We run water-quality surveys for fish farms and build our own field equipment. Our crews now sample by hand from a boat, which takes hours per farm and misses the water between the cages. We need a torpedo-shaped survey robot that runs at the surface, carries our probes below it and reports by radio to the shore. It works in sheltered salt water among nets, mooring lines and weed, in wind up to 10 m/s. Two people launch it from a skiff. A fouled drive must be cleared on the boat without opening the dry compartment. Batteries are charged in place by our 29.4 V chargers.

Our workshop does aluminium fabrication and machining. There is no money for moulds or press dies, and our deburring tumbler takes parts up to 300 mm.

| Need | Target or limit |
|---|---|
| Volume | 30 a year |
| Cost, without probes | €6,000 each |
| Run | 4 h per charge at 25.2 V and 120 W mean draw |
| Survey speed | 1 m/s |
| Radio reach | 1 km |
| Probes | up to 1 kg: three with M20 x 1.5 threads, one G1/4 depth sensor |
| Van rack, flag removed | 1,500 x 500 x 350 mm |
| Mass | 25 kg at most |
| Lifting and towing | 420 N upward, 200 N astern |
| Sealing | IP68, at 2 m |
| Objects drawn into the drive | none thicker than 12 mm |
| Flag, 300 x 200 mm | top at least 450 mm above the water |

# The design

X runs aft from the nose tip and Z up from the lowest point, in mm.

**What the brief asks of the structure**

- Energy: 120 W x 4 h = 480 Wh.
- Drag at 1 m/s: even with a drag coefficient of 1 on the 180 mm hull, ½ x 1,025 x 1² x 0.0254 m² = 13 N. The wet fronts of the two floats, 70 x 52 mm each, add 4 N: 17 N.
- Lifting: 420 N is 1.9 times the weight of a 23 kg robot.

**Decisions**

1. **A hull that floats the full mass limit.** The hull is 6061 tube, 180 x 3 and 958 long. It takes up 24 litres, and the dry volume with fittings is about 27 litres, an estimate. That floats 25 kg in sea water. A 150 mm tube of that length takes up 17 litres and would sink. A glass-fibre hull needs a mould; stock tube doesn't, which serves the cost aim.

2. **Probes in a flooded nose.** Probes hung under the hull would catch nets. Mine screw into a sealed bulkhead and stand inside an open dome. Three slots facing ahead let water in and three smaller ones underneath let it out.

3. **The contents leave through the bow.** The battery is 370 long and the hatch opening 319 x 96, so the hatch can't serve it. A longer hatch means a longer seal and a weaker deck. Battery, ballast and boards therefore ride on a 745 mm tray screwed to the bulkhead. Acetal runners keep metal off the seal bore. The hatch gives access to both boards.

4. **Seals that close on metal.** The bulkhead has two 3.53 mm O-rings in 2.8 mm of radial room, a 21% squeeze. The hatch lid is screwed hard onto a land by eight M4 screws, so its 3 mm O-ring in a 2.3 mm groove is squeezed 23% at the screws, and a little less between them. A foam strip outside keeps grit away.

5. **One flooded thruster.** Two thrusters would steer the robot and cancel their torque, but need a second motor and controller. A dry motor usually needs a rotating shaft seal that grit wears. One flooded 250 W outrunner drives the propeller directly, on ceramic bearings open to the water. This choice serves the cost aim. It gives 0.4 N m at 3,500 rpm, and an estimated 34 N of thrust, before the grille's loss, against the 17 N needed.

6. **Water from below.** The duct's top lies only about 35 mm under the expected waterline at Z 137, so slots there would draw air. Water enters through the hull's bottom instead, past a grate with 10 mm slots, and climbs a 27° ramp. The speed controller is screwed to the ramp's dry side and cooled by that flow.

7. **Steering by the whole jet.** A rudder vane inside a fixed duct loses much of its side force to the duct wall. I swivel the duct's end 30° each way. At 40 N of thrust the side force is 40 x sin 30° = 20 N. Even if it all acted at the trailing edge, 20 mm behind the pivot, the servo would need 0.4 N m; it holds 1.0. The 6 mm vane shaft sees 20 N x 41.5 mm / 20.6 mm³ = 40 MPa below its fork. At servo stall, 3.2 N m, a jammed nozzle would take the stock to about its yield and the vane shaft past it: 3.2 N m / 20 mm = 160 N at the trailing edge, and 160 N x 41.5 mm / 20.6 mm³ = 322 MPa. Cutting the servo would come too late, so I buy one with a programmable torque limit and set it to 1 N m, which leaves 101 MPa. A jam at the nozzle's lower edge still gives 50 N x 81.5 mm / 20.6 mm³ = 198 MPa, near 316's yield of about 205: the limit must come down or the shaft grow.

8. **A dry servo above a wet stock.** The servo hangs in a sealed fin box. The 8 mm stainless stock runs in three acetal bushes with two O-rings between them. Any leak drains to a sump with its own leak sensor.

9. **A drive cleared with the hull shut.** One fork screw frees the nozzle, and two lug screws the duct. The duct's top passes 2 mm under the stock.

10. **Lifting and towing.** The handle is 16 x 2 tube. If its legs were free to spread, its crown would see 420 x 196 / 4 / 275 mm³ = 75 MPa. Its feet are welded to hull and wings; the wings are 4 mm thick because welding softens their roots. It stands at X 650, about 5 mm from the estimated centre of gravity: 50 mm aft of it, the robot would hang some 18° bow down and could slip from the crew's hands. Vent and whip antenna stand ahead of it, clear of the hand. The towing eye has 70 mm² beside its hole: 200 N gives 3 MPa.

11. **A flag that comes off.** A 9 x 1 tube stands in a socket on the lid, held by one set screw, so the robot fits the rack.

12. **Floats that hold it upright.** With the centre of gravity an estimated 14 mm under the metacentre, the bare hull of 21 kg rights itself with only 2.9 N m per radian. The propeller's 0.4 N m would heel it about 8°. A 10 m/s wind square on the flag would add 4.3 N x 0.5 m = 2.1 N m, enough to heel it 30° or more; I can't rely on the cloth streaming. Each wing therefore carries a foam float through the waterline, 240 x 70 x 100. Their 0.0157 m² each, 160 mm out, add 2 x 1,025 x 9.81 x 0.0157 x 0.16² = 8.1 N m per radian. Both moments together, 2.5 N m, then heel the robot 2.5 / 11 = 0.23 rad, about 13°. A float lifts 0.84 kg and weighs about 0.24 kg. The 6 mm stainless plate under it weighs 0.64 kg in water and offsets the rest on the spot, so the duct doesn't come up towards the air.

13. **A grille behind the propeller.** The nozzle is open behind, and a gap of up to 18 mm opens beside it as it turns. The controller allows thrust only when the conductivity probe reads water, but that doesn't protect a hand in the water at launch. A fixed grille in the duct does: it stands 20 mm behind the blades and has 8 mm slots, as ISO 13857 asks. The fully turned nozzle clears it by 2 mm. It costs some thrust; if that were a third, 23 N would be left against the 17 N needed, or 22 N into a 10 m/s wind, which meets the flag at 11 m/s.

**Making 30 a year**

- Hull, wings, keels, ramp and fin box are TIG welded from sawn, turned, milled and laser-cut aluminium. Seal faces and the seats of thruster, sleeve and servo are cut after welding, because welding moves them.
- Hull tube, sled rails and runners, hatch frame, staff, wings, keels, tray and hatch lid exceed the 300 mm tumbler, so their edges must be broken separately.
- Tray, straps and battery stops are laser cut and bent.
- Dome, grate, propeller, fairing and nozzle are printed in PA12, as there is no money for moulds.
- The duct's grille is laser cut, turned to the duct's cone and welded in from aft.
- Floats are sawn from closed-cell foam.
- Stock, vane shaft, sleeve, collar and the floats' ballast plates are 316 stainless. The plates are painted all round, so that they don't corrode the wings.

**Bought**

Motor, bearings, servo, speed controller, 25.2 V 24 Ah battery, probes, sensors, relief valve, deck switch, charging socket, whip antenna, zinc anodes, O-rings and screws.

**Cables**

- Probe leads pass over the battery in two clips to the control board.
- Two leak-sensor leads run under the tray and through a hole in its rear rest.
- The motor cable leaves through a gland in the ramp. Servo and fin leak-sensor leads stay dry, through the fin's neck.
- Thruster, switched rail and charger have separate fuses, so a blown thruster fuse leaves the radio working.

**Assembly**

1. Weld the hull, finish its seats, weld on the handle, leak test, anodise the bow end and paint.
2. Screw the ballast plates under the wings and glue the floats on top; fit deck fittings, gland and speed controller.
3. Fit thruster, propeller and grate.
4. Set the servo's torque limit and check it with a lever and a spring balance. Fit sleeve, stock and servo; close the fin box.
5. Slide on duct, then nozzle.
6. Build the sled on the bulkhead, slide it in from the bow and screw it down at both ends.
7. Fit dome and hatch lid; test by vacuum; add antenna, staff and flag.

For service the sled comes out the same way. Two of the bulkhead's own screws jack it out of its seals.

**Check against the brief**

| Target | Verdict |
|---|---|
| 30 a year | Not shown: no moulds or dies, but the workshop's hours per robot have to be added up |
| €6,000 | Not costed; served by one flooded thruster and stock tube; to be priced before release |
| 4 h at 120 W | Met: 25.2 x 24 = 605 Wh lasts until a fifth is lost; a 20 Ah pack would have a 5% margin, which goes as it ages. The 56 cells, 3 Ah each and 18.5 mm thick, lie 19 by 3 in 352 x 56 mm of the pack's 370 x 58 |
| Charging in place | Met at 3 A: 29.4 V through a deck socket with its own 5 A fuse; the chargers' current is to be asked of the buyer |
| 1 m/s | To be tested, also into a 10 m/s wind, where the estimates leave only 1 N; if short, the motor must give more torque |
| 1 km radio | To be tested; the whip starts only about 45 mm above the water, so a link budget comes first |
| Probes | Met: 0.81 kg fitted, all threads provided |
| Rack | Met: 1,360 x 428 x 290 with the whip on |
| 25 kg | Not shown: 21 kg budgeted, but about 23 kg as a sum of pieces, which leaves 8%; to be weighed with probes and cables |
| 420 N, 200 N | Crown and eye pass: 75 MPa against a yield of 240, and 3 MPa against 65 even if annealed; welds to be proof loaded |
| IP68 at 2 m | To be tested |
| 12 mm objects | Met: 10 mm slots going ahead, and the grille's 8 mm slots going astern, when water enters by the open nozzle |
| Flag height | Met at the expected waterline: 531 mm |
| Wind 10 m/s | Staff met: 4.3 N on the flag x 357 mm / 45 mm³ = 34 MPa, against about 95 in fatigue; heel about 13° by the sum in decision 12, to be tested |
| Drive cleared, hull shut | Met: three outside screws |
| Launch by two | To be tested: about 12 kg each, on one handle |
| Salt water, nets, lines, weed | Not shown: anode life to be worked out; staff and floats can catch lines, to be tried among nets |

**Weak spots**

- It steers weakly when coasting or going astern. Whether it then keeps off the nets must be tried before release.
- The floats' drag and the grille's loss are estimates. The speed test has to show how much thrust is left.
- The grille's 8 mm slots are finer than the grate's 10 mm. Going ahead, weed and bits that pass the grate can gather at the grille and cost thrust; nozzle and duct must then come off to clear it. This stays open: the grate's slots must shrink to 8 mm or less, and the intake's loss be worked out for that.
- Heel and the handle's place rest on an estimated centre of gravity. Both are to be tested, afloat and at the first lift.

design.py (build123d, millimetres) builds the pieces and their assembly, and ends with product, the parts list, where each made piece names the folder of its shop programs. Its other words: bodies: what moves as one, the first standing still; joins: how the copies of a body hold; joints: a tree, each at 0 in the pose drawn; cables: drawn only; order: each copy with the way it comes from, and how far; show: about six seconds of the product at work; in_place: wound, tied or threaded where it sits; yearly: how many are made in a year; spec: the ratings, loads, sizes and flows of such a product; drives: what moves each axis; tools: tool points with their payload. Part 1 of 3:

FILE: design.py
"""Torpedo-shaped survey robot for fish farms: one dry hull, a ducted thruster and a nozzle that swivels its jet."""
import math

from build123d import *


# X runs aft from the nose tip, Y to starboard, Z up from the floor.
UP = (Align.CENTER, Align.CENTER, Align.MIN)
DOWN = (Align.CENTER, Align.CENTER, Align.MAX)
SIDES = (-1, 1)
PITCH = {3: 0.5, 4: 0.7, 5: 0.8}  # ISO metric coarse
CLEAR = {3: 3.4, 4: 4.5, 5: 5.5}  # ISO 273 medium
LEAD_IN = 0.5
EDGE_BREAK = 0.3  # on machined edges that a hand meets

# Hull
HULL_R, HULL_WALL = 90, 3
HULL_Z, BORE_R = HULL_R, HULL_R - HULL_WALL
NOSE_X, STERN_X = 126, 1140
TUBE_X = 176  # butt weld to the nose ring, dressed flush
STERN_T, STERN_SPIGOT, STERN_EDGE = 6, 4, 2  # flange and spigot
HULL_L = STERN_X - STERN_T - TUBE_X
WELD_FIT_R = BORE_R - 0.6  # spigots and rails clear the smallest extruded bore
FLOOR_FIT_R = BORE_R - 0.15  # rest, ramp and cheeks lie on its bottom only, and rise with it
PLATE_T, SHEET_T = 3, 2  # outer plates; inner sheet
PORT_X, PORT_D, PORT_TOP, PORT_L, PORT_THREAD = 209, 18, 184, 11, 10  # M10 x 1 for a DIN 908 plug
VENT_D, VENT_TOP, VENT_L, VENT_THREAD = 20, 182, 10, 5  # a rim for the weld, 5 outside the washer's seat
ANTENNA_X, VENT_X, SWITCH_X, SOCKET_X = 566, 602, 1044, 1080
# Deck seats: place, hole, spot face, its height
ANTENNA_SEAT = (ANTENNA_X, 6.5, 14, 179.6)  # SMA bulkhead socket
VENT_SEAT = (VENT_X, 16, 22, 179.2)
SWITCH_SEAT = (SWITCH_X, 22.2, 26, 179)  # 22 mm panel switch
SOCKET_SEAT = (SOCKET_X, 16.2, 22, 179.2)  # M16 panel socket
PORT_SEAT = (PORT_X, 16, 20, 179.4)
DECK_SEATS = (PORT_SEAT, ANTENNA_SEAT, VENT_SEAT, SWITCH_SEAT, SOCKET_SEAT)
NUT_SEATS, NUT_Z = ((SWITCH_X, 30), (SOCKET_X, 23)), HULL_Z + BORE_R + 0.1  # flats for the nuts under the deck
SOCKET_FLAT = 7  # a D hole keeps the socket from turning with its cap
FACE_CORD, FACE_GROOVE = 1, 0.8  # O-rings under the fittings' flanges
ANTENNA_RING, SWITCH_RING, SOCKET_RING, GLAND_RING, DEPTH_RING = 8, 22, 17, 12, 14  # their bores

# Nose
DOME_WALL, DOME_SPIGOT_L, DOME_SPIGOT_T, DOME_SPIGOT_R = 4, 15, 8, BORE_R - 0.3
DOME_SCREW_X, DOME_SCREW_R = NOSE_X + 8, HULL_R - 0.15
DOME_SCREW_ANGLES = [45, 105, 165, 240, 285, 345]  # from the top toward port; one is out of step, so the dome fits one way only
INSERT_D, INSERT_L = 5, 6
FLOOD_W, FLOOD_PITCH, FLOOD_SLOTS = 8, 15, 3
RAM_Z, RAM_L = -32, 40  # inlets that face ahead, larger than the outlets, keep the dome full under way
FLOOD_X, FLOOD_L = 100, 30  # outlets under the probes
AIR_HOLE_X, AIR_HOLE_Y, AIR_HOLE_D = 70, 45, 4
RING_X, RING_L, RING_BORE_R = 152, 32, 77  # seal bore 154 H9; bore and seat are hard anodised and packed with silicone grease
RING_LEAD = (4, 1.1)  # 15 degrees for the O-rings
RING_BOLT_R, RING_BOLTS, RING_TAP = 82, 6, 15.5
BULKHEAD_FLANGE_R, BULKHEAD_FLANGE_T, BULKHEAD_L, BULKHEAD_WEB = 86, 6, 28, 12
BULKHEAD_SPIGOT_R, BULKHEAD_RECESS_R = RING_BORE_R - 0.12, 67  # d9
SEAL_CORD, GROOVE_W, GROOVE_R, GROOVES = 3.53, 4.8, RING_BORE_R - 2.8, (7.5, 15)
PROBES = [(-34, -28), (0, -42), (34, -28)]  # y, z from the hull's axis; M20 x 1.5
RELIEF_VALVE = (0, 33)  # lets battery gas out into the open dome; M20 x 1.5
WET_PORTS = [*PROBES, RELIEF_VALVE]
PULL_Z, PULL_PITCH, PULL_SEAT, PULL = 4, 94, 9.5, (110, 16, 40)  # handle for drawing the sled
PROBE_THREAD, PROBE_SEAT_D, PROBE_SEAT_DEPTH, PROBE_TAIL = 20, 25, 1.5, 30
DEPTH_SENSOR_Z, DEPTH_THREAD, DEPTH_SENSOR_L = -8, 13.157, 45  # G1/4
COMPASS_Z, COMPASS_PITCH, COMPASS_EAR = 55, 40, 2
NOSE_ANODE_AT, NOSE_ANODE = (36, 33), (25, 10)  # guards ring and bulkhead against the stainless probes and screws in the dome
BULKHEAD_TAP = 8

# Hatch
HATCH_X, HATCH_L, HATCH_W, HATCH_CORNER = 835.5, 353, 130, 3
FRAME_TOP, FRAME_FOOT, FRAME_SLOPE = 182, 153, 30
OPENING_L, OPENING_W, OPENING_R = 319, 96, 11
HATCH_PITCH = 112
HATCH_SCREWS = [(HATCH_PITCH * (k - 1.5), 57 * s) for k in range(4) for s in SIDES]
FRAME_TAP = 12.5
FRAME_POCKET, FRAME_POCKET_Y, FRAME_FLANGE = (94, 30, 6.5), 46, 4  # hollowed from below between the screws
LAND_H, LAND_INSET = 2, 4  # the lid is screwed down hard on this land
HATCH_CORD, HATCH_GROOVE, HATCH_GROOVE_AT = 3, (4, 2.3), 3.5  # O-ring; its groove's width and depth, and its middle from the opening
HATCH_GASKET_T = 3  # soft foam round the land keeps spray and grit from the O-ring; only its edge shows
LID_T = 5
LID_Z = FRAME_TOP + LAND_H
WINDOW_X, WINDOW_L, WINDOW_W, WINDOW_R, WINDOW_T = 845, 30, 66, 3, 3
WINDOW_RECESS, WINDOW_LEDGE = 3, 4
WINDOW_BED, WINDOW_GAP = 2, 1.5  # sealant under and round the window takes up its growth in the sun
RECEIVER = (20, 50, 11)
STAFF_X, STAFF_D, STAFF_TOP = 964, 9, 680
STAFF_WALL, STAFF_CAP_L, STAFF_CAP_T = 1, 9, 1
STAFF_SOCKET_H, STAFF_SOCKET_D, STAFF_NECK_D, STAFF_CONE_H = 22, 21, 17, 9
STAFF_PILOT_D, STAFF_SEAT, STAFF_SCREW_Z = 8, 6, 15
STAFF_Z = LID_Z + LID_T + STAFF_SEAT
FLAG_TOP, FLAG_HOIST, CLOTH_T = 668, 200, 0.8
FLAG_CORNERS = [(-2, 2), (-22, -62), (-132, -246), (36, -350), (106, -228), (12, 2)]  # from the top of the hoist

# Wings, handle and keels
WING_Z, WING_BEND_X, WING_BEND_R = 81, 640, 780
WING_T = 4  # for a hand's force on a root that the weld has softened
WING_PLAN = [(-196, 0), (374, 0), (351, 120), (215, 130), (-186, 22)]  # from the root where the nose starts to rise
WING_ROUNDS = {2: 25, 3: 600, 4: 25}
FLOAT_AT, FLOAT, FLOAT_PLATE_T, FLOAT_PITCH = (220, 70), (240, 70, 100), 6, 80  # on the wing, inside its edge; the plate under it offsets its lift
FLOAT_SCREWS = [(FLOAT_AT[0] + k * FLOAT_PITCH, FLOAT_AT[1]) for k in (-1, 0, 1)]
HANDLE_X, HANDLE_R, HANDLE_LEG, HANDLE_D, HANDLE_WALL = 650, 98, 49, 16, 2  # over the centre of gravity
KEEL_X, KEEL_Y, KEEL_L, KEEL_T, KEEL_TOE = STERN_X - 2, 82, 336, 4, 3.5
KEEL_LAND, KEEL_NOSE = 0.8, (68, 18)
ANODE_AT, ANODE, ANODE_PITCH = (70, 12), (60, 16, 8), 36  # on a patch of bare metal inside the starboard keel

# Intake
RAMP_X, RAMP_Z, RAMP_ANGLE, RAMP_W, RAMP_T = STERN_X - STERN_T - STERN_SPIGOT, 101, 27, 88, 8
CHEEK_FOOT, CHEEK_NOSE = HULL_Z - math.sqrt(FLOOR_FIT_R**2 - (RAMP_W / 2 + PLATE_T) ** 2), 5
INTAKE_LAP, INTAKE_CORNER = 1, 6.5
GRATE_T, GRATE_TOP, GRATE_GAP = 12, 22, 1.5
GRATE_W, GRATE_PITCH, GRATE_SLOTS = 10, 13.5, 6
GRATE_BAYS, GRATE_TIE = ((-162, -136), (-124, -72), (-66, -14)), 12  # from the ramp's head
GRATE_LUG_XS, GRATE_SEAT = (-130, -8), 4
GLAND_AT, GLAND_THREAD, GLAND_H = -92, 12, 19  # M12 x 1.5
ESC_AT, ESC, ESC_EAR, ESC_TAP = -150, (62, 36, 16), 1.5, 5.3
ESC_SCREWS = [(ESC_AT + 22 * a, 23 * b) for a in SIDES for b in SIDES]

# Duct and thruster; lengths from the stern face
DUCT_Z, DUCT_L, DUCT_R, DUCT_WALL = 57, 125, 45, 3
DUCT_CONE_X, WAIST_R = 92, 40
DUCT_BORE_R, THROAT_R = DUCT_R - DUCT_WALL, 35
THRUSTER_SEAT, FLANGE_R = 2, DUCT_R - 0.1  # cut into the welded stern; the thruster's flange in it and its pilot alone locate the duct
LUG_HOLE, LUG_SHIM, LUG_SHIMS = 5.5, 0.8, 2  # the lugs only hold the duct on: play in their holes, and more or fewer shims to suit
TAB_Z, TAB_L, TAB_IN, TAB_ROOT, TAB_TIP = 31, 61, 41, 68, 53
LUG_L, LUG_W, LUG_T, LUG_X, LUG_Y = 14, 10, 6, 54, 47.3
INLET_R, PILOT_R, SPIDER_L, ARM_W = 39, DUCT_BORE_R - 0.15, 14, 5
INLET_EASE = 2  # a sharp entry would cost a sixth of the thrust
SPIDER_BOLT_R, SPIDER_BOSS_R, SPIDER_CORNER = 34.5, 5, 3.2
HUB_R, HUB_L, STATOR_X, TUBE_R, TUBE_END = 18, 26, 33, 7.5, 55
HUB_HOLE_R, MOTOR_CABLE_D, MOTOR_CABLE_HOLE, HUB_TAP = 12.5, 6, 8, 8
SHAFT_D, SHAFT_PLAY = 6, 0.06
BEARING_D, BEARING_W, BEARING_INNER, TUBE_BORE = 13, 5, 8.2, 11  # 686 ball bearings, all ceramic, which run in sea water
THRUST_NOSE = (8, 1)  # rotor and collar touch the inner rings only
END_PLAY, SHAFT_COLLAR_D, SHAFT_COLLAR_L, SHAFT_FLAT = 0.1, 14, 8, 2.3
FLUSH_D, FLUSH_R = 5, 14  # the propeller's own pressure flushes silt out of the bell
STATOR_R, STATOR_L, STATOR_TEETH, END_TURN = 17.5, 20, 9, 4  # 3520 motor
BELL_R, BELL_X, BELL_END, BELL_PLATE, MAGNETS = 21.5, 29, 65, 5, 12
BELL_WALL = 2  # ferritic, as it carries the magnets' flux; bell and magnets are sealed in epoxy, on a shaft of 316
FAIRING_L, FAIRING_ROOM, FAIRING_SEAT = 30, (8.5, 14), 10
PROP_R, PROP_PITCH, PROP_BLADES, PROP_AT = 40.5, 70, 3, 10  # 1.5 tip clearance
PROP_HUB_R, PROP_SKIRT, PROP_HUB_L, PROP_BOLT_R, PROP_SEAT = 23.5, 12, 37, 9.5, 8
GRILLE_X, GRILLE_R, GRILLE_PLAY = 101.8, 37.5, 0.05  # 20 behind the blades, and clear of the turned nozzle
GRILLE_SLOT, GRILLE_PITCH, GRILLE_SLOTS, GRILLE_TIE = 8, 10, 7, 2
BLADE_EDGE = 1
BLADE_ROWS = [(17, 30, 5), (26, 35, 4), (33, 36, 3), (42, 30, 2.2)]  # radius, chord, thickness

# Fin box and steering
FIN_Z, FIN_L, FIN_W, FIN_H, FIN_NECK_H, FIN_LID_L = 126, 175, 50, 62, 34, 116
FIN_LID_X = FIN_L - FIN_LID_L / 2
FIN_SCREWS = [(47 * k, 20 * s) for k in (-1, 0, 1) for s in SIDES]
GASKET_T, GASKET_SQUEEZED = 2, 1.6  # silicone, 40 Shore A, greased
FIN_SPACER = (5, 3.2)  # they stick in the gasket and stop the lid at that squeeze
FIN_ROOM, FIN_ROOM_W, FIN_ROOM_R, FIN_LEDGE = (65, 170), 31, 6.5, 33.5
SUMP_FLOOR, TILLER_FLOOR = 3, 9
FIN_WELLS = ((FIN_ROOM[0], 101, SUMP_FLOOR), (109.2, 150.5, TILLER_FLOOR))  # from, to, floor: the sump and the tiller's well
FIN_BAYS, FIN_BAY_W = ((78, FIN_WELLS[0][1], SUMP_FLOOR), (125, FIN_WELLS[1][1], 22)), 40  # thin walls between the screws
DRAIN_D, DRAIN_Z, FIN_LEAK_X = 10, 13.5, 83  # what seeps past the stock runs to a leak probe in the sump and on into the bilge, far below the servo
FIN_HOLLOW = (40, 24, 55)  # in the neck
FIN_SPIGOT_T, FIN_SPIGOT_L, FIN_SPIGOT_PLAY = 3, 4, 0.1  # locates the box in the stern plate for welding
FIN_WAY_Z, FIN_WAY_D, FIN_TAP = 17, 20, 9  # the leads' dry way
EYE_L, EYE_R, EYE_HOLE, EYE_T = 33, 12, 10, 5
RUDDER_X = 140  # the sleeve's and the servo's seats are cut on the welded hull, true to the thruster's seat
NOZZLE_R, NOZZLE_L = 40, 20  # behind its pivot
NOZZLE_LIP, NOZZLE_GAP = 17, 1.5  # ahead of the pivot it is a ball, which turns clear of the duct's mouth
NOZZLE_BORE = [(-NOZZLE_LIP, 35.2), (0, 37), (NOZZLE_L, 35.5)]
SADDLE_X, SADDLE_L, SADDLE_W, SADDLE_R = 73, 71, 56, 3
SADDLE_LEG = [(0, 37.5), (19, 37.5), (51, 31.5), (65, 36.5), (58, 44), (SADDLE_L, 60)]  # from the duct's axis
SADDLE_GAP, SADDLE_SLOT, SADDLE_TONGUE_R = 2, 28, 20  # it keeps weed and lines off the stock, and touches neither box nor sleeve
STOCK_D, STOCK_CORD, STOCK_GLAND = 8, 2, 2.5  # two O-rings in series, with grease between them
BUSH_SEAT, BUSH_PRESS, BUSH_L, BUSH_FLANGE_D, BUSH_FLANGE_T = 11.2, 0.08, 5, 13.5, 1.5  # the three bushes are also trapped endwise
BUSH_BORE, BUSH_PITCH = STOCK_D + 0.1, BUSH_L + STOCK_GLAND  # the press closes the bore to 8
SLEEVE_THREAD, SLEEVE_FLANGE_D, SLEEVE_FLANGE_T, SLEEVE_AF = 16, 24, 4, 19  # M16 x 1, screwed in from below
SLEEVE_BORE_L, SLEEVE_LIP, SLEEVE_LIP_HOLE = 2 * BUSH_PITCH + BUSH_L, 1.2, 8.5
SLEEVE_SPOT_D, SLEEVE_SPOT, SLEEVE_SEAT_D, SLEEVE_SEAT = 26, 1, 21, 1.5  # spot face for its flange, seat for its O-ring
SLEEVE_Z, SLEEVE_TOP = FIN_Z + SLEEVE_SPOT, TILLER_FLOOR - SLEEVE_SPOT
SLEEVE_FOOT = SLEEVE_TOP - SLEEVE_BORE_L - SLEEVE_LIP
SERVO_L, SERVO_W, SERVO_UP, SERVO_DOWN, SERVO_AXIS = 40.4, 20, 10, 26.7, 10.1  # standard servo
SERVO_EARS, SERVO_EAR_T, SERVO_COLLAR, SERVO_SPLINE_D, SERVO_SPLINE_L = 54.5, 2.5, 1.6, 5.9, 3.8
SERVO_MID = SERVO_AXIS - SERVO_L / 2  # it lies ahead of its shaft
SERVO_HOLES = [(SERVO_MID + 24.75 * a, 5 * b) for a in SIDES for b in SIDES]
SERVO_Z = FIN_Z + FIN_LEDGE + SERVO_EAR_T
SPLINE_Z = SERVO_Z - SERVO_UP - SERVO_COLLAR - SERVO_SPLINE_L
HORN_D, HORN_T, HORN_WEB, HORN_BOLT_R = 20, 2.5, 1.2, 7  # 25-tooth disc horn
HORN_Z = SPLINE_Z - HORN_WEB
TILLER_T, TILLER_TIP_R, RUDDER_STOP, TILLER_SCREW_Z = 8, 3, 35, 3  # its arm meets the box's walls
TILLER_ARM = (FIN_ROOM_W / 2 - TILLER_TIP_R) / math.sin(math.radians(RUDDER_STOP))
TILLER_Z = HORN_Z - TILLER_T
VANE_R, VANE_LEAD, VANE_T, VANE_SEAT = 37.6, 12, 10, 4.5  # across the nozzle
VANE_SOCKET, VANE_SHAFT_BELOW, KEY_HOLE = 36, 6, 6.2
STOCK_Z, STOCK_TOP = 104, 143  # the duct slides off under its lower end
TANG_D, TANG_L, TANG_FLAT, TANG_SCREW, TANG_CONE = 7, 9.5, 2.5, 4.5, 1.8  # smaller than the O-ring's bore, with a 15 degree cone behind it
FORK_D, FORK_Z, FORK_TOP, FORK_SEAT = 14, 98.5, 113, 6  # the vane shaft's head, open ahead
VANE_SHAFT_Z = DUCT_Z - VANE_SHAFT_BELOW

# Sled
TRAY_X, TRAY_Z, TRAY_L, TRAY_W, TRAY_H, BEND_R = RING_X + BULKHEAD_L, 35, 745, 98, 24, 2
TRAY_RELIEF, TRAY_GUSSET = 8, 100  # the side walls rise to the bulkhead, and carry the loaded sled from it
TRAY_TAB_Y, TRAY_TAB_H, TRAY_TAB_SCREW_Y, TRAY_TAB_PITCH = 67, 64, 60, 24
TRAY_TOP = TRAY_Z + SHEET_T
REST_X, REST_T, REST_SCREW_Y, REST_W, LIMBER_R, REST_TAP, REST_LEAD = 915, 12, 30, 124, 9, 9, 3
RAIL_W, RAIL_T, RAIL_ANGLE = 16, 8, 32  # from the bottom
RAIL_X, RAIL_L = RING_X + RING_L, REST_X - REST_T / 2 - RING_X - RING_L
RUNNER_R, RAIL_GAP = RING_BORE_R - 1, 1.5  # the rails carry the sled on its way in; the lead-ins of seal bore and rest lift it off them at home
RAIL_R = RUNNER_R + RAIL_GAP
RUNNER_X, RUNNER_L, RUNNER_Y, RUNNER_W, RUNNER_BEVEL = 548, 714, 34, 12, 60  # only acetal touches the seal bore
RUNNER_SCREW_Y, RUNNER_PITCH, RUNNER_TAP, RUNNER_SLOT = 38.5, 330, 7, 7  # slots, as acetal grows more than the tray
RUNNER_SCREWS = [(RUNNER_X + k * RUNNER_PITCH, s * RUNNER_SCREW_Y) for s in SIDES for k in (-1, 0, 1)]
BATTERY_X, BATTERY = 480, (370, 86, 58)
MAT, MAT_Y = (340, 27, 6), 20.5  # closed-cell foam under the whole pack, beside the ballast screws
PAD, PAD_SQUEEZED, SIDE_PAD_Z = (25, 36, 8), 6, 79
BATTERY_Z = TRAY_TOP + MAT[2]
STRAP_XS, STRAP_W, STRAP_SCREW_Z, STRAP_FOOT = (BATTERY_X - 120, BATTERY_X + 120), 25, TRAY_Z + 14, TRAY_Z + 6
STRAP_Z = BATTERY_Z + BATTERY[2] + PAD_SQUEEZED
STOP_W, STOP_FOOT, STOP_H, STOP_SCREW, STOP_SLOT = 84, 23, 30, (15, 29.5), 9  # set against the pack
STOP_SCREWS = [(BATTERY_X + a * (BATTERY[0] / 2 + STOP_SCREW[0]), b * STOP_SCREW[1]) for a in SIDES for b in SIDES]
BALLAST, BALLAST_XS, BALLAST_PITCH, BALLAST_SLOT = (150, 50, 15), [364 + 152 * k for k in range(4)], 76, 25.5
BALLAST_SCREWS = [x + s * BALLAST_PITCH / 2 for x in BALLAST_XS for s in SIDES]
CLINCH_HOLE, STANDOFF_D, STANDOFF_L = 5.4, 4.2, 10
BOARD_L, BOARD_W, BOARD_T, BOARD_R, BOARD_HOLE = 100, 84, 1.6, 3, 3.2
BOARD_HOLES = [(45 * a, 37 * b) for a in SIDES for b in SIDES]
CONTROL_X, POWER_X, BOARD_Z = 744, 853, TRAY_Z + STANDOFF_L  # both lie under the hatch, clear of the handle
BOARD_SCREWS = [(x0 + x, y) for x0 in (CONTROL_X, POWER_X) for x, y in BOARD_HOLES]
CONTROL_PLUGS = {"oxygen": (-43, -22), "ammonium": (-43, -7), "conductivity": (-43, 8), "depth": (-44, 22), "compass": (-29, -36), "bow leak": (-15, -36),
                 "stern leak": (-4, -36), "receiver": (10, -36), "throttle": (24, -36), "fin leak": (35, -36), "link": (44, -12), "radio": (-12, 36)}
POWER_PLUGS = {"battery": (-40, 24), "thruster": (38, 24), "link": (-44, -12), "switch": (-26, -36), "charger": (-10, -36), "servo": (32, -36)}
LEAK_XS, LEAK = (215, 850), (24, 12, 4)
CLIP, CLIP_Y, CLIP_WALL = (10, 34, 12), -12, 1.5


def tapped(d, depth):
    """A blind tapped hole at each current location, drilled three pitches deeper."""
    Hole(d / 2, depth)
    Hole((d - PITCH[d]) / 2, depth + 3 * PITCH[d])


def hull_height(y):
    """Height of the hull's underside at y."""
    return HULL_Z - math.sqrt(HULL_R**2 - y**2)


def radial(x, r, angle, z=0):
    """A place on a cylinder about X, with its Z outward; the angle runs from the top toward port."""
    return Pos(x, 0, z) * Rot(angle, 0, 0) * Pos(0, 0, r)


def across(x, y, z, way=1):
    """A place whose Z points aft (1) or forward (-1)."""
    return Location((x, y, z), (0, 90 * way, 0))


def to_starboard(x, y, z):
    """A place whose Z points to starboard."""
    return Location((x, y, z), (-90, 0, 0))


def circle_points(r, count, start=0):
    return [(r * math.cos(math.radians(start + 360 * k / count)), r * math.sin(math.radians(start + 360 * k / count))) for k in range(count)]


def channel(width, height, t, r):
    """The section of a U of sheet: its web on the u axis, its legs along v."""
    with BuildSketch() as section:
        with Locations((0, height)):
            RectangleRounded(width, 2 * height, r + t)
            RectangleRounded(width - 2 * t, 2 * (height - t), r, mode=Mode.SUBTRACT)
        with Locations((0, height / 2)):
            Rectangle(width, height, mode=Mode.INTERSECT)
    return section.sketch


def angle_section(foot, height):
    """The section of an L of sheet, its outer corner at the origin."""
    with BuildSketch() as section:
        with Locations((foot, 0)):
            add(channel(2 * foot, height, SHEET_T, BEND_R))
        Rectangle(foot, height, align=(Align.MIN, Align.MIN), mode=Mode.INTERSECT)
    return section.sketch


RING_BOLT_POINTS = circle_points(RING_BOLT_R, RING_BOLTS)
JACK_POINTS = circle_points(RING_BOLT_R, 2, 90)  # two of its own screws jack the bulkhead until both O-rings are out of the bore
SPIDER_BOLT_POINTS = circle_points(SPIDER_BOLT_R, 4, 45)
TRAY_TAB_POINTS = [(s * TRAY_TAB_SCREW_Y, k * TRAY_TAB_PITCH) for s in SIDES for k in (-1, 0, 1)]
PULL_POINTS = [(s * PULL_PITCH / 2, PULL_Z) for s in SIDES]
GRATE_SCREWS = [(x, s * (RAMP_W - LUG_L) / 2) for x in GRATE_LUG_XS for s in SIDES]
COMPASS_POINTS = [(s * COMPASS_PITCH / 2, COMPASS_Z) for s in SIDES]


# ---- Hull weldment

def intake_plan(inset, end):
    """The notch in the tube's bottom, from the ramp's head. It follows the ramp's toe and the cheeks, which are welded to its edge from outside."""
    run = 1 / math.tan(math.radians(RAMP_ANGLE))
    with BuildSketch() as plan:
        with Locations(((HULL_Z - RAMP_Z) * run + INTAKE_LAP + inset, 0)):
            Ellipse(FLOOR_FIT_R * run, FLOOR_FIT_R)
        with Locations((end, 0)):
            Rectangle(HULL_L, RAMP_W - 2 * inset, align=(Align.MAX, Align.CENTER), mode=Mode.INTERSECT)
        fillet(plan.vertices().sort_by(Axis.X)[:2], INTAKE_CORNER)
    return plan.sketch


def socket_hole():
    with BuildSketch() as hole:
        Circle(SOCKET_SEAT[1] / 2)
        with Locations((SOCKET_FLAT + 0.2, 0)):
            Rectangle(SOCKET_FLAT, SOCKET_SEAT[1], align=(Align.MIN, Align.CENTER), mode=Mode.SUBTRACT)
        fillet(hole.vertices(), 3.5)
    return hole.sketch


def make_hull_tube():
    with BuildPart() as tube:
        with BuildSketch(Plane.YZ):
            Circle(HULL_R)
            Circle(BORE_R, mode=Mode.SUBTRACT)
        extrude(amount=HULL_L)
        with BuildSketch():
            with Locations((HATCH_X - TUBE_X, 0)):
                RectangleRounded(OPENING_L, OPENING_W, OPENING_R)
            with Locations((SOCKET_X - TUBE_X, 0)):
                add(socket_hole())
        extrude(amount=HULL_R, mode=Mode.SUBTRACT)
        for x, hole, face, z in DECK_SEATS:
            with Locations((x - TUBE_X, 0, z - HULL_Z)):
                Cylinder(face / 2, HULL_WALL, align=UP, mode=Mode.SUBTRACT)
                if x != SOCKET_X:
                    Hole(hole / 2, 2 * HULL_WALL)
        for x, face in NUT_SEATS:
            with Locations((x - TUBE_X, 0, NUT_Z - HULL_Z)):
                Cylinder(face / 2, HULL_WALL, align=DOWN, mode=Mode.SUBTRACT)
        extrude(Pos(RAMP_X - TUBE_X, 0) * intake_plan(0, STERN_X - RAMP_X), amount=HULL_R, dir=(0, 0, -1), mode=Mode.SUBTRACT)
    return tube.part


RING_FRONT, RING_SEAM = NOSE_X - RING_X, TUBE_X - RING_X
RING_OUTSIDE = [(RING_L, WELD_FIT_R - 1), (RING_L - 1, WELD_FIT_R), (RING_SEAM, WELD_FIT_R), (RING_SEAM, HULL_R), (RING_FRONT, HULL_R)]
RING_INSIDE = [(RING_FRONT, BORE_R + LEAD_IN), (RING_FRONT + LEAD_IN, BORE_R), (0, BORE_R), (0, RING_BORE_R + RING_LEAD[1]), (RING_LEAD[0], RING_BORE_R),
               (RING_L - LEAD_IN, RING_BORE_R), (RING_L, RING_BORE_R + LEAD_IN)]


def make_nose_ring():
    """The hull's front end: a turned seat for the dome, the face and seal bore for the bulkhead, and a spigot that backs the weld."""
    with BuildPart() as ring:
        with BuildSketch():
            Polygon(*RING_INSIDE, *RING_OUTSIDE, align=None)
        revolve(axis=Axis.X)
        with Locations(*[across(0, y, z, -1) for y, z in RING_BOLT_POINTS]):
            tapped(4, RING_TAP)
        with Locations(*[radial(DOME_SCREW_X - RING_X, HULL_R, a) for a in DOME_SCREW_ANGLES]):
            CounterSinkHole(CLEAR[4] / 2, 4.5 + HULL_R - DOME_SCREW_R, 2 * HULL_WALL, 90)
    return ring.part


def make_sled_rail():
    with BuildPart() as rail:
        Box(RAIL_L, RAIL_W, RAIL_T, align=(Align.MIN, Align.CENTER, Align.MIN))
    return rail.part


# Deck bosses: head, its height, pilot, length, thread
PORT_BOSS = (PORT_D, PORT_TOP - PORT_SEAT[3], PORT_SEAT[1] - 0.2, PORT_L, PORT_THREAD)
VENT_BOSS = (VENT_D, VENT_TOP - VENT_SEAT[3], VENT_SEAT[1] - 0.2, VENT_L, VENT_THREAD)


def deck_boss(head, shoulder, pilot, length, thread_d):
    with BuildPart() as boss:
        Cylinder(head / 2, shoulder, align=DOWN)
        Cylinder(pilot / 2, length, align=DOWN)
        chamfer(boss.edges().group_by(Axis.Z)[0], LEAD_IN)
        Hole(thread_d / 2)
    return boss.part


def make_port_boss():
    return deck_boss(*PORT_BOSS)


def make_vent_boss():
    return deck_boss(*VENT_BOSS)


def frame_pockets():
    with BuildSketch() as pockets:
        with GridLocations(HATCH_PITCH, 2 * FRAME_POCKET_Y, 3, 2):
            RectangleRounded(*FRAME_POCKET)
    return pockets.sketch


def hatch_land():
    with BuildSketch() as land:
        RectangleRounded(HATCH_L - 2 * LAND_INSET, HATCH_W - 2 * LAND_INSET, HATCH_CORNER)
    return land.sketch


def hatch_opening(grown=0):
    with BuildSketch() as opening:
        RectangleRounded(OPENING_L + 2 * grown, OPENING_W + 2 * grown, OPENING_R + grown)
    return opening.sketch


def make_hatch_frame():
    height = FRAME_TOP - FRAME_FOOT
    run = height * math.tan(math.radians(FRAME_SLOPE))
    with BuildPart() as frame:
        with BuildSketch(Plane.XZ):
            Polygon((-HATCH_L / 2 - run, -height), (HATCH_L / 2 + run, -height), (HATCH_L / 2, 0), (-HATCH_L / 2, 0), align=None)
        extrude(amount=HATCH_W / 2, both=True)
        with Locations((0, 0, HULL_Z - FRAME_TOP)):  # saddle for the hull
            Cylinder(HULL_R, 2 * HATCH_L, rotation=(0, 90, 0), mode=Mode.SUBTRACT)
        extrude(hatch_land(), amount=LAND_H)
        extrude(hatch_opening(), amount=height, both=True, mode=Mode.SUBTRACT)
        with BuildSketch(Plane.XY.offset(LAND_H)):  # O-ring groove
            add(hatch_opening(HATCH_GROOVE_AT + HATCH_GROOVE[0] / 2))
            add(hatch_opening(HATCH_GROOVE_AT - HATCH_GROOVE[0] / 2), mode=Mode.SUBTRACT)
        extrude(amount=-HATCH_GROOVE[1], mode=Mode.SUBTRACT)
        extrude(Pos(0, 0, -height) * frame_pockets(), amount=height - FRAME_FLANGE, mode=Mode.SUBTRACT)
        with Locations(*[(x, y, LAND_H) for x, y in HATCH_SCREWS]):
            tapped(4, FRAME_TAP)
    return frame.part


def inlet_sketch(hub):
    """The water's way past the four screw bosses; with a hub, the four windows between the arms."""
    with BuildSketch() as inlet:
        Circle(INLET_R)
        with PolarLocations(SPIDER_BOLT_R, 4, 45):
            Circle(SPIDER_BOSS_R, mode=Mode.SUBTRACT)
            Rectangle(2 * SPIDER_BOSS_R, 2 * SPIDER_BOSS_R, align=(Align.MIN, Align.CENTER), mode=Mode.SUBTRACT)
        if hub:
            Circle(hub, mode=Mode.SUBTRACT)
            for turn in (45, 135):
                Rectangle(2 * INLET_R, ARM_W, rotation=turn, mode=Mode.SUBTRACT)
    with BuildSketch() as rounded:
        for face in inlet.faces():
            add(offset(offset(face, -SPIDER_CORNER, mode=Mode.PRIVATE), SPIDER_CORNER, mode=Mode.PRIVATE))
    return rounded.sketch


def fin_neck(grown):
    with BuildSketch() as neck:
        RectangleRounded(FIN_HOLLOW[0] + 2 * grown, FIN_HOLLOW[1] + 2 * grown, FIN_ROOM_R + grown)
    return neck.sketch


def make_stern_plate():
    front = -STERN_T - STERN_SPIGOT
    with BuildPart() as plate:
        with BuildSketch() as profile:
            Polygon((front, 0), (0, 0), (0, HULL_R), (-STERN_T, HULL_R), (-STERN_T, WELD_FIT_R), (front + 1, WELD_FIT_R), (front, WELD_FIT_R - 1), align=None)
            fillet(profile.vertices().sort_by_distance((0, HULL_R, 0))[0], STERN_EDGE)
        revolve(axis=Axis.X)
        extrude(Plane.YZ * Pos(0, DUCT_Z - HULL_Z) * inlet_sketch(0), amount=-front, both=True, mode=Mode.SUBTRACT)
        chamfer(plate.faces().sort_by(Axis.X)[0].inner_wires()[0].edges(), INLET_EASE)
        with Locations(*[across(0, y, z + DUCT_Z - HULL_Z) for y, z in SPIDER_BOLT_POINTS]):
            Hole(4 / 2)
        with Locations(across(0, 0, DUCT_Z - HULL_Z)):
            Hole(DUCT_R, THRUSTER_SEAT)
        extrude(Plane.YZ * Pos(0, FIN_Z + FIN_WAY_Z - HULL_Z) * fin_neck(FIN_SPIGOT_T), amount=front, mode=Mode.SUBTRACT)
    return plate.part


def make_intake_ramp():
    sine = math.sin(math.radians(RAMP_ANGLE))
    with BuildPart() as ramp:
        with BuildSketch():
            with Locations(((HULL_Z - RAMP_Z) / sine, 0)):  # its toe lies in the hull's bore
                Ellipse(FLOOR_FIT_R / sine, FLOOR_FIT_R, rotation=180)
            Rectangle(2 * BORE_R / sine, RAMP_W, align=(Align.MAX, Align.CENTER), mode=Mode.INTERSECT)
        extrude(amount=RAMP_T)
        with Locations((GLAND_AT, 0, RAMP_T)):
            Hole(GLAND_THREAD / 2)
        with Locations(*[(x, y, RAMP_T) for x, y in ESC_SCREWS]):
            Hole(3 / 2, ESC_TAP)
    return ramp.part


def make_intake_cheek():
    slope = math.radians(RAMP_ANGLE)
    height = RAMP_Z + RAMP_T / math.cos(slope) - CHEEK_FOOT
    length = (height - CHEEK_NOSE) / math.tan(slope)
    with BuildPart() as cheek:
        with BuildSketch():
            Polygon((0, 0), (0, height), (-length, CHEEK_NOSE), (-length, 0), align=None)
        extrude(amount=PLATE_T)
    return cheek.part


def make_intake_grate():
    pad = LUG_L - GRATE_GAP
    with BuildPart() as grate:
        extrude(intake_plan(GRATE_GAP, -GRATE_GAP), amount=GRATE_TOP, dir=(0, 0, 1))
        with Locations(across(0, 0, HULL_Z)):
            Cylinder(HULL_R - GRATE_T, HULL_L, mode=Mode.SUBTRACT)
        with Locations(*[(x, y - math.copysign(GRATE_GAP / 2, y), GRATE_TOP) for x, y in GRATE_SCREWS]):  # pads under the lugs
            Box(GRATE_TIE, pad, GRATE_T, align=DOWN)
        with Locations(across(0, 0, HULL_Z)):  # flush with the hull
            Cylinder(HULL_R, HULL_L, mode=Mode.INTERSECT)
        split(bisect_by=Plane(Pos(-RAMP_X, 0, 0) * RAMP).offset(-2 * GRATE_GAP), keep=Keep.BOTTOM)  # clear of the ramp's weld
        with BuildSketch():
            for x0, x1 in GRATE_BAYS:
                with Locations(((x0 + x1) / 2, 0)):
                    with GridLocations(0, GRATE_PITCH, 1, GRATE_SLOTS):
                        RectangleRounded(x1 - x0, GRATE_W, 2)
        extrude(amount=GRATE_TOP, mode=Mode.SUBTRACT)
        with Locations(*[(x, y, GRATE_TOP - GRATE_SEAT) for x, y in GRATE_SCREWS]):
            Hole(CLEAR[4] / 2)
            Cylinder(3.8, GRATE_TOP, align=DOWN, mode=Mode.SUBTRACT)
    return grate.part


def make_tray_rest():
    with BuildPart() as rest:
        with BuildSketch():
            with Locations((0, HULL_Z - TRAY_Z)):
                Circle(FLOOR_FIT_R)
            Rectangle(REST_W, HULL_R, align=(Align.CENTER, Align.MAX), mode=Mode.INTERSECT)
            with Locations((0, HULL_WALL - TRAY_Z)):  # limber hole for bilge water and the leak probes' leads
                Circle(LIMBER_R, mode=Mode.SUBTRACT)
        extrude(amount=REST_T / 2, both=True)
        chamfer(rest.faces().sort_by(Axis.Y)[-1].edges().sort_by(Axis.Z)[0], REST_LEAD)  # leads the tray's tail on
        with Locations(*[Location((s * REST_SCREW_Y, 0, 0), (-90, 0, 0)) for s in SIDES]):
            tapped(4, REST_TAP)
    return rest.part


def wing_plan():
    with BuildSketch() as plan:
        Polygon(*WING_PLAN, align=None)
        for corner, r in WING_ROUNDS.items():
            fillet(plan.vertices().sort_by_distance((*WING_PLAN[corner], 0))[0], r)
    return plan.sketch


def make_starboard_wing():
    reach = WING_PLAN[1][0]
    with BuildLine(Plane.XZ) as rise:
        CenterArc((0, WING_BEND_R), WING_BEND_R, 250, 20)
    underside = Face.extrude(rise.edge().moved(Pos(0, -reach, 0)), (0, 2 * reach, 0)) & Solid.extrude(wing_plan().face().moved(Pos(0, 0, -1)), (0, 0, reach))
    nose = underside.faces()[0]
    with BuildPart() as wing:
        with BuildSketch():
            add(wing_plan())
            Rectangle(reach, reach, align=(Align.MIN, Align.MIN), mode=Mode.INTERSECT)
        extrude(amount=WING_T)
        thicken(nose, math.copysign(WING_T, nose.normal_at().Z))  # the rolled nose
        with Locations(*FLOAT_SCREWS):
            Hole(4 / 2)
    return wing.part


def make_wing_float():
    """It stands through the waterline, against the wind on the flag and the propeller's torque."""
    with BuildPart() as block:
        with BuildSketch():
            SlotOverall(FLOAT[0], FLOAT[1])
        extrude(amount=FLOAT[2])
    return block.part


def make_float_plate():
    """Ballast under the float, so that draught and trim stay as they are."""
    with BuildPart() as plate:
        with BuildSketch():
            SlotOverall(FLOAT[0], FLOAT[1])
        extrude(amount=-FLOAT_PLATE_T)
        with GridLocations(FLOAT_PITCH, 0, 3, 1):
            Hole(CLEAR[4] / 2)
    return plate.part


def make_port_wing():
    other = make_starboard_wing()
    with BuildPart() as wing:
        add(other)
        mirror(about=Plane.XZ, mode=Mode.REPLACE)
    return wing.part


def keel_place(side):
    """The keel's outer face, from its aft bottom corner; its Z points inboard."""
    c, s = math.cos(math.radians(KEEL_TOE)), math.sin(math.radians(KEEL_TOE))
    return Plane((KEEL_X, side * KEEL_Y, 0), x_dir=(side * c, s, 0), z_dir=(s, -side * c, 0)).location


def keel_outline():
    top = [(-x, hull_height(KEEL_Y - KEEL_LAND - x * math.sin(math.radians(KEEL_TOE)))) for x in (0, KEEL_L / 4, KEEL_L / 2, 3 * KEEL_L / 4, KEEL_L)]
    with BuildSketch() as outline:
        with BuildLine():
            Polyline((KEEL_NOSE[0] - KEEL_L, 0), (0, 0), top[0])
            ThreePointArc(*top[:3])
            ThreePointArc(*top[2:])
            Line(top[-1], (-KEEL_L, KEEL_NOSE[1]))
            TangentArc((KEEL_NOSE[0] - KEEL_L, 0), (-KEEL_L, KEEL_NOSE[1]), tangent=(-1, 0))
        make_face()
    return outline.sketch


def keel_blank():
    with BuildPart() as keel:
        extrude(keel_outline(), amount=KEEL_T, dir=(0, 0, 1))
        with Locations(keel_place(1).inverse() * across(KEEL_X - KEEL_L / 2, 0, HULL_Z)):  # bevel that lies on the hull
            Cylinder(HULL_R, 2 * KEEL_L, mode=Mode.SUBTRACT)
    return keel.part


ANODE_SCREWS = [(s * ANODE_PITCH / 2 - ANODE_AT[0], ANODE_AT[1]) for s in SIDES]


def make_starboard_keel():
    with BuildPart() as keel:
        add(keel_blank())
        with Locations(*ANODE_SCREWS):
            Hole(CLEAR[4] / 2)
    return keel.part


def make_port_keel():
    with BuildPart() as keel:
        add(keel_blank())
        mirror(about=Plane.YZ, mode=Mode.REPLACE)
    return keel.part


def make_handle():
    with BuildPart() as handle:
        with BuildLine(Plane.YZ):
            Line((-HANDLE_R, 0), (-HANDLE_R, HANDLE_LEG))
            CenterArc((0, HANDLE_LEG), HANDLE_R, 180, -180)
            Line((HANDLE_R, HANDLE_LEG), (HANDLE_R, 0))
        with BuildSketch():
            with Locations((0, -HANDLE_R)):
                Circle(HANDLE_D / 2)
                Circle(HANDLE_D / 2 - HANDLE_WALL, mode=Mode.SUBTRACT)
        sweep()
    return handle.part


def fin_pocket(x0, x1, width=FIN_ROOM_W):
    with BuildSketch() as pocket:
        with Locations(((x0 + x1) / 2, 0)):
            RectangleRounded(x1 - x0, width, FIN_ROOM_R)
    return pocket.sketch


def make_fin_box():
    with BuildPart() as box:
        with BuildSketch(Plane.XZ):
            Polygon((0, 0), (FIN_L, 0), (FIN_L, FIN_H), (FIN_L - FIN_LID_L, FIN_H), (0, FIN_NECK_H), align=None)
        extrude(amount=FIN_W / 2, both=True)
        extrude(Pos(0, 0, FIN_LEDGE) * fin_pocket(*FIN_ROOM), amount=FIN_H, mode=Mode.SUBTRACT)
        for x0, x1, floor in FIN_WELLS:
            extrude(Pos(0, 0, floor) * fin_pocket(x0, x1), amount=FIN_LEDGE, mode=Mode.SUBTRACT)
        for x0, x1, floor in FIN_BAYS:
            extrude(Pos(0, 0, floor) * fin_pocket(x0, x1, FIN_BAY_W), amount=FIN_H, mode=Mode.SUBTRACT)
        extrude(Plane.YZ * Pos(0, FIN_WAY_Z) * fin_neck(FIN_SPIGOT_T - FIN_SPIGOT_PLAY), amount=-FIN_SPIGOT_L)
        extrude(Plane.YZ * Pos(0, FIN_WAY_Z) * fin_neck(0), amount=FIN_HOLLOW[2], both=True, mode=Mode.SUBTRACT)
        with Locations(across(0, 0, FIN_WAY_Z, -1)):
            Hole(FIN_WAY_D / 2, FIN_ROOM[0] + FIN_ROOM_R)
        with Locations(across(0, 0, DRAIN_Z, -1)):
            Hole(DRAIN_D / 2, FIN_WELLS[1][0] + 1)
        with Locations(Location((RUDDER_X, 0, 0), (180, 0, 0))):
            Hole(SLEEVE_SPOT_D / 2, SLEEVE_SPOT)
            Hole(SLEEVE_SEAT_D / 2, SLEEVE_SPOT + SLEEVE_SEAT)
            Hole(SLEEVE_THREAD / 2, TILLER_FLOOR)
        with Locations(*[(RUDDER_X + x, y, FIN_LEDGE) for x, y in SERVO_HOLES]):
            tapped(4, FIN_TAP)
        with Locations(*[(FIN_LID_X + x, y, FIN_H) for x, y in FIN_SCREWS]):
            tapped(3, FIN_TAP)
    return box.part


def make_towing_eye():
    with BuildPart() as eye:
        with BuildSketch():
            with BuildLine():
                root = Line((0, FIN_W / 2), (0, -FIN_W / 2))
                tip = CenterArc((EYE_L, 0), EYE_R, -70, 140)
                Line(root @ 1, tip @ 0)
                Line(tip @ 1, root @ 0)
            make_face()
            with Locations((EYE_L, 0)):
                Circle(EYE_HOLE / 2, mode=Mode.SUBTRACT)
        extrude(amount=EYE_T, dir=(0, 0, 1))
    return eye.part


def make_side_tab():
    with BuildPart() as tab:
        with BuildSketch() as plan:
            Polygon((0, TAB_IN), (TAB_L, TAB_IN), (TAB_L, TAB_TIP), (0, TAB_ROOT), align=None)
            fillet(plan.vertices().group_by(Axis.X)[-1], 2)
        extrude(amount=PLATE_T / 2, both=True)
        with Locations((LUG_X, LUG_Y)):
            Hole(LUG_HOLE / 2)
    return tab.part


# ---- Nose

def make_nose_dome():
    inner = DOME_SPIGOT_R - DOME_SPIGOT_T
    end = NOSE_X + DOME_SPIGOT_L
    with BuildPart() as dome:
        with BuildSketch():
            with BuildLine():
                outside = CenterArc((HULL_R, 0), HULL_R, 180, -90)
                inside = CenterArc((HULL_R, 0), HULL_R - DOME_WALL, 90, 90)
                Polyline(outside @ 1, (NOSE_X, HULL_R), (NOSE_X, DOME_SPIGOT_R), (end - 1, DOME_SPIGOT_R), (end, DOME_SPIGOT_R - 1), (end, inner),
                         (NOSE_X - DOME_WALL, inner), (NOSE_X - DOME_WALL - DOME_SPIGOT_T, HULL_R - DOME_WALL), inside @ 0)
                Line(inside @ 1, outside @ 0)
            make_face()
        revolve(axis=Axis.X)
        with BuildSketch():
            with Locations((FLOOD_X, 0)):
                with GridLocations(0, FLOOD_PITCH, 1, FLOOD_SLOTS):
                    SlotOverall(FLOOD_L, FLOOD_W)
        extrude(amount=-HULL_R, mode=Mode.SUBTRACT)
        with BuildSketch(Plane.YZ):
            with Locations((0, RAM_Z)):
                with GridLocations(FLOOD_PITCH, 0, FLOOD_SLOTS, 1):
                    SlotOverall(RAM_L, FLOOD_W, rotation=90)
        extrude(amount=HULL_R, mode=Mode.SUBTRACT)
        with Locations((AIR_HOLE_X, AIR_HOLE_Y, 0)):
            Cylinder(AIR_HOLE_D / 2, HULL_R, align=UP, mode=Mode.SUBTRACT)
        with Locations(*[radial(DOME_SCREW_X, DOME_SPIGOT_R, a) for a in DOME_SCREW_ANGLES]):
            Hole(INSERT_D / 2, DOME_SPIGOT_T + 1)
    return dome.part


BULKHEAD_FLOOR = BULKHEAD_L - BULKHEAD_WEB
BULKHEAD_OUTSIDE = [(BULKHEAD_L, BULKHEAD_SPIGOT_R - 1), (BULKHEAD_L - 1, BULKHEAD_SPIGOT_R), (0, BULKHEAD_SPIGOT_R), (0, BULKHEAD_FLANGE_R),
                    (LEAD_IN - BULKHEAD_FLANGE_T, BULKHEAD_FLANGE_R), (-BULKHEAD_FLANGE_T, BULKHEAD_FLANGE_R - LEAD_IN)]


def make_nose_bulkhead():
    with BuildPart() as bulkhead:
        with BuildSketch():
            Polygon((BULKHEAD_FLOOR, 0), (BULKHEAD_L, 0), *BULKHEAD_OUTSIDE, (-BULKHEAD_FLANGE_T, BULKHEAD_RECESS_R), (BULKHEAD_FLOOR, BULKHEAD_RECESS_R), align=None)
            with Locations(*[(x, GROOVE_R) for x in GROOVES]):
                Rectangle(GROOVE_W, GROOVE_W, align=(Align.CENTER, Align.MIN), mode=Mode.SUBTRACT)
        revolve(axis=Axis.X)
        with Locations(*[across(0, y, z) for y, z in RING_BOLT_POINTS]):
            Hole(CLEAR[4] / 2, BULKHEAD_FLANGE_T)
        with Locations(*[across(0, y, z) for y, z in JACK_POINTS]):
            Hole(4 / 2, BULKHEAD_FLANGE_T)
        with Locations(*[across(BULKHEAD_FLOOR, y, z, -1) for y, z in WET_PORTS]):
            Hole(PROBE_THREAD / 2, BULKHEAD_WEB)
            Hole(PROBE_SEAT_D / 2, PROBE_SEAT_DEPTH)
        with Locations(across(BULKHEAD_L, 0, DEPTH_SENSOR_Z)):
            Hole(DEPTH_THREAD / 2, BULKHEAD_WEB)
        with Locations(*[across(BULKHEAD_L, y, z) for y, z in TRAY_TAB_POINTS], *[across(BULKHEAD_FLOOR, y, z, -1) for y, z in (*PULL_POINTS, NOSE_ANODE_AT)]):
            Hole(4 / 2, BULKHEAD_TAP)
        with Locations(*[across(BULKHEAD_L, y, z) for y, z in COMPASS_POINTS]):
            Hole(3 / 2, BULKHEAD_TAP)
    return bulkhead.part


# ---- Lids and staff

def make_hatch_gasket():
    with BuildPart() as gasket:
        with BuildSketch():
            RectangleRounded(HATCH_L, HATCH_W, HATCH_CORNER)
            add(hatch_land(), mode=Mode.SUBTRACT)
        extrude(amount=HATCH_GASKET_T)
    return gasket.part

def make_fin_spacer():
    with BuildPart() as ring:
        Cylinder(FIN_SPACER[0] / 2, GASKET_SQUEEZED, align=UP)
        Hole(FIN_SPACER[1] / 2)
    return ring.part


def window_outline(grown):
    with BuildSketch() as outline:
        RectangleRounded(WINDOW_L + 2 * grown, WINDOW_W + 2 * grown, WINDOW_R + max(grown, 0))
    return outline.sketch


def make_hatch_lid():
    with BuildPart() as lid:
        with BuildSketch():
            RectangleRounded(HATCH_L, HATCH_W, HATCH_CORNER)
            with Locations((WINDOW_X - HATCH_X, 0)):
                add(window_outline(-WINDOW_LEDGE), mode=Mode.SUBTRACT)
        extrude(amount=LID_T)
        extrude(Pos(WINDOW_X - HATCH_X, 0, LID_T) * window_outline(WINDOW_GAP), amount=-WINDOW_RECESS, mode=Mode.SUBTRACT)
        with Locations(*HATCH_SCREWS):
            Hole(CLEAR[4] / 2)
        with Locations((STAFF_X - HATCH_X, 0)):
            Hole(STAFF_PILOT_D / 2 + 0.1)
    return lid.part


def make_receiver_window():
    with BuildPart() as window:
        extrude(window_outline(0), amount=WINDOW_T)
    return window.part


STAFF_SOCKET_PROFILE = [(STAFF_SOCKET_H, STAFF_NECK_D / 2 - LEAD_IN), (STAFF_SOCKET_H - LEAD_IN, STAFF_NECK_D / 2), (STAFF_CONE_H, STAFF_NECK_D / 2), (2, STAFF_SOCKET_D / 2),
                        (0, STAFF_SOCKET_D / 2), (0, STAFF_PILOT_D / 2), (LEAD_IN - LID_T, STAFF_PILOT_D / 2), (-LID_T, STAFF_PILOT_D / 2 - LEAD_IN)]


def make_staff_socket():
    with BuildPart() as socket:
        with BuildSketch(Plane.XZ):
            Polygon((0, STAFF_SOCKET_H), (0, -LID_T), *[(r, z) for z, r in STAFF_SOCKET_PROFILE[::-1]], align=None)
        revolve(axis=Axis.Z)
        with Locations((0, 0, STAFF_SOCKET_H)):
            Hole(STAFF_D / 2 + 0.1, STAFF_SOCKET_H - STAFF_SEAT)
        with Locations(Location((0, STAFF_NECK_D / 2, STAFF_SCREW_Z), (-90, 0, 0))):
            Hole(3 / 2, STAFF_NECK_D / 2)
    return socket.part


def make_staff():
    with BuildPart() as staff:
        Cylinder(STAFF_D / 2, STAFF_TOP - STAFF_CAP_T - STAFF_Z, align=UP)
        Hole(STAFF_D / 2 - STAFF_WALL)
    return staff.part


def make_fin_gasket():
    with BuildPart() as gasket:
        with BuildSketch():
            RectangleRounded(FIN_LID_L, FIN_W, 1)
            with Locations((-FIN_LID_X, 0)):
                add([fin_pocket(*FIN_ROOM), *[fin_pocket(x0, x1, FIN_BAY_W) for x0, x1, _ in FIN_BAYS]], mode=Mode.SUBTRACT)
        extrude(amount=GASKET_T)
        with Locations(*FIN_SCREWS):
            Hole(FIN_SPACER[0] / 2)
    return gasket.part


def make_fin_lid():
    with BuildPart() as lid:
        with BuildSketch():
            RectangleRounded(FIN_LID_L, FIN_W, 1)
        extrude(amount=PLATE_T)
        with Locations(*FIN_SCREWS):
            Hole(CLEAR[3] / 2)
    return lid.part


# ---- Duct and thruster

MOUTH_R = NOZZLE_R + NOZZLE_GAP  # from the nozzle's pivot
DUCT_OUTSIDE = [(0, DUCT_R - EDGE_BREAK), (EDGE_BREAK, DUCT_R), (DUCT_CONE_X, DUCT_R), (DUCT_L - EDGE_BREAK, WAIST_R), (DUCT_L, WAIST_R - EDGE_BREAK)]
DUCT_INSIDE = [(0, DUCT_BORE_R + LEAD_IN), (LEAD_IN, DUCT_BORE_R), (DUCT_CONE_X, DUCT_BORE_R), (RUDDER_X - math.sqrt(MOUTH_R**2 - THROAT_R**2), THROAT_R),
               (DUCT_L, math.sqrt(MOUTH_R**2 - (RUDDER_X - DUCT_L) ** 2))]


def make_duct():
    with BuildPart() as duct:
        with BuildSketch():
            Polygon(*DUCT_INSIDE, *DUCT_OUTSIDE[::-1], align=None)
        revolve(axis=Axis.X)
    return duct.part


def duct_bore(x):
    """The duct's inner radius at x, in its cone."""
    (x0, r0), (x1, r1) = DUCT_INSIDE[2:4]
    return r0 + (x - x0) * (r1 - r0) / (x1 - x0)


def make_duct_grille():
    """It keeps hands and lines off the propeller from behind; its edge lies in the duct's cone."""
    end = GRILLE_X + PLATE_T
    with BuildPart() as grille:
        with BuildSketch():
            Polygon((GRILLE_X, 0), (end, 0), (end, duct_bore(end) - GRILLE_PLAY), (GRILLE_X, duct_bore(GRILLE_X) - GRILLE_PLAY), align=None)
        revolve(axis=Axis.X)
        with BuildSketch(Plane.YZ):
            with GridLocations(GRILLE_PITCH, 0, GRILLE_SLOTS, 1):
                Rectangle(GRILLE_SLOT, 2 * DUCT_R)
            Circle(GRILLE_R, mode=Mode.INTERSECT)
            Rectangle(2 * DUCT_R, GRILLE_TIE, mode=Mode.SUBTRACT)
        extrude(amount=DUCT_L, mode=Mode.SUBTRACT)
    return grille.part


SADDLE_TOP = FIN_Z - SADDLE_GAP - DUCT_Z


def make_duct_saddle():
    with BuildPart() as saddle:
        extrude(Plane.YZ * Rot(0, 0, 180) * channel(SADDLE_W, SADDLE_TOP, PLATE_T, SADDLE_R), amount=SADDLE_L, dir=(1, 0, 0))
        with BuildSketch(Plane.XZ):
            Polygon(*[(x, z - SADDLE_TOP) for x, z in SADDLE_LEG], (SADDLE_L, 1), (0, 1), align=None)
        extrude(amount=SADDLE_W, both=True, mode=Mode.INTERSECT)
        with Locations((RUDDER_X - SADDLE_X, 0)):
            Cylinder(SADDLE_TONGUE_R, PLATE_T, align=DOWN)
        with BuildSketch():  # open ahead, so that the duct comes off with the hull shut
            SlotCenterToCenter(2 * (RUDDER_X - SADDLE_X), SADDLE_SLOT)
        extrude(amount=-PLATE_T, mode=Mode.SUBTRACT)
    return saddle.part


def make_duct_lug():
    with BuildPart() as lug:
        Box(LUG_L, LUG_W, LUG_T, align=UP)
        Hole(4 / 2)
    return lug.part


THRUSTER_PROFILE = [(TUBE_END, TUBE_R - 0.3), (TUBE_END - 0.3, TUBE_R), (STATOR_X, TUBE_R), (STATOR_X, TUBE_R + 0.8), (HUB_L, TUBE_R + 0.8), (HUB_L, HUB_R),
                    (SPIDER_L, HUB_R), (SPIDER_L, PILOT_R - 1), (SPIDER_L - 1, PILOT_R), (THRUSTER_SEAT, PILOT_R), (THRUSTER_SEAT, FLANGE_R), (0, FLANGE_R)]
BEARING_SEAT = [(0, BEARING_D / 2 + 0.3), (0.3, BEARING_D / 2), (BEARING_W, BEARING_D / 2), (BEARING_W, TUBE_BORE / 2)]  # 13 H7, from either end
HUB_SCREWS = [(s * HUB_HOLE_R, 0) for s in SIDES]


def make_thruster_frame():
    with BuildPart() as frame:
        with BuildSketch():
            Polygon(*BEARING_SEAT, *[(TUBE_END - x, r) for x, r in BEARING_SEAT[::-1]], *THRUSTER_PROFILE, align=None)
        revolve(axis=Axis.X)
        extrude(Plane.YZ * inlet_sketch(HUB_R + 0.5), amount=SPIDER_L, both=True, mode=Mode.SUBTRACT)
        with Locations(*[across(0, y, z) for y, z in SPIDER_BOLT_POINTS]):
            Hole(CLEAR[4] / 2)
        with Locations(across(0, 0, -HUB_HOLE_R)):
            Hole(MOTOR_CABLE_HOLE / 2)
        with Locations(*[across(0, y, z, -1) for y, z in HUB_SCREWS]):
            tapped(3, HUB_TAP)
    return frame.part


def make_shaft_collar():
    with BuildPart() as collar:
        Cylinder(SHAFT_COLLAR_D / 2, SHAFT_COLLAR_L)
        chamfer(collar.edges().filter_by(GeomType.CIRCLE), LEAD_IN)
        with Locations((0, 0, -SHAFT_COLLAR_L / 2)):
            Cylinder(THRUST_NOSE[0] / 2, THRUST_NOSE[1], align=DOWN)
        Hole(SHAFT_D / 2)
        with Locations(across(SHAFT_COLLAR_D / 2, 0, 0)):
            Hole(3 / 2, SHAFT_COLLAR_D / 2)
    return collar.part


def make_hub_fairing():
    with BuildPart() as fairing:
        with BuildSketch():
            Ellipse(FAIRING_L, HUB_R)
            Rectangle(FAIRING_L, HUB_R, align=(Align.MAX, Align.MIN), mode=Mode.INTERSECT)
        revolve(axis=Axis.X)
        with Locations(across(0, 0, 0)):
            Hole(*FAIRING_ROOM)
        with Locations(*[across(-FAIRING_SEAT, y, z, -1) for y, z in HUB_SCREWS]):
            Hole(CLEAR[3] / 2)
        with BuildSketch(Plane.YZ.offset(-FAIRING_SEAT)):  # open pockets for the screws' heads
            with GridLocations(2 * HUB_HOLE_R + HUB_R, 0, 2, 1):
                SlotCenterToCenter(HUB_R, 6.4)
        extrude(amount=-FAIRING_L, mode=Mode.SUBTRACT)
        with BuildSketch(Plane.YZ):  # open channel for the motor cable
            with Locations((0, -HUB_HOLE_R - HUB_R / 2 + 2)):
                SlotCenterToCenter(HUB_R, MOTOR_CABLE_HOLE, rotation=90)
        extrude(amount=-FAIRING_L, mode=Mode.SUBTRACT)
    return fairing.part


PROP_SCREWS = [(s * PROP_BOLT_R, 0) for s in SIDES]
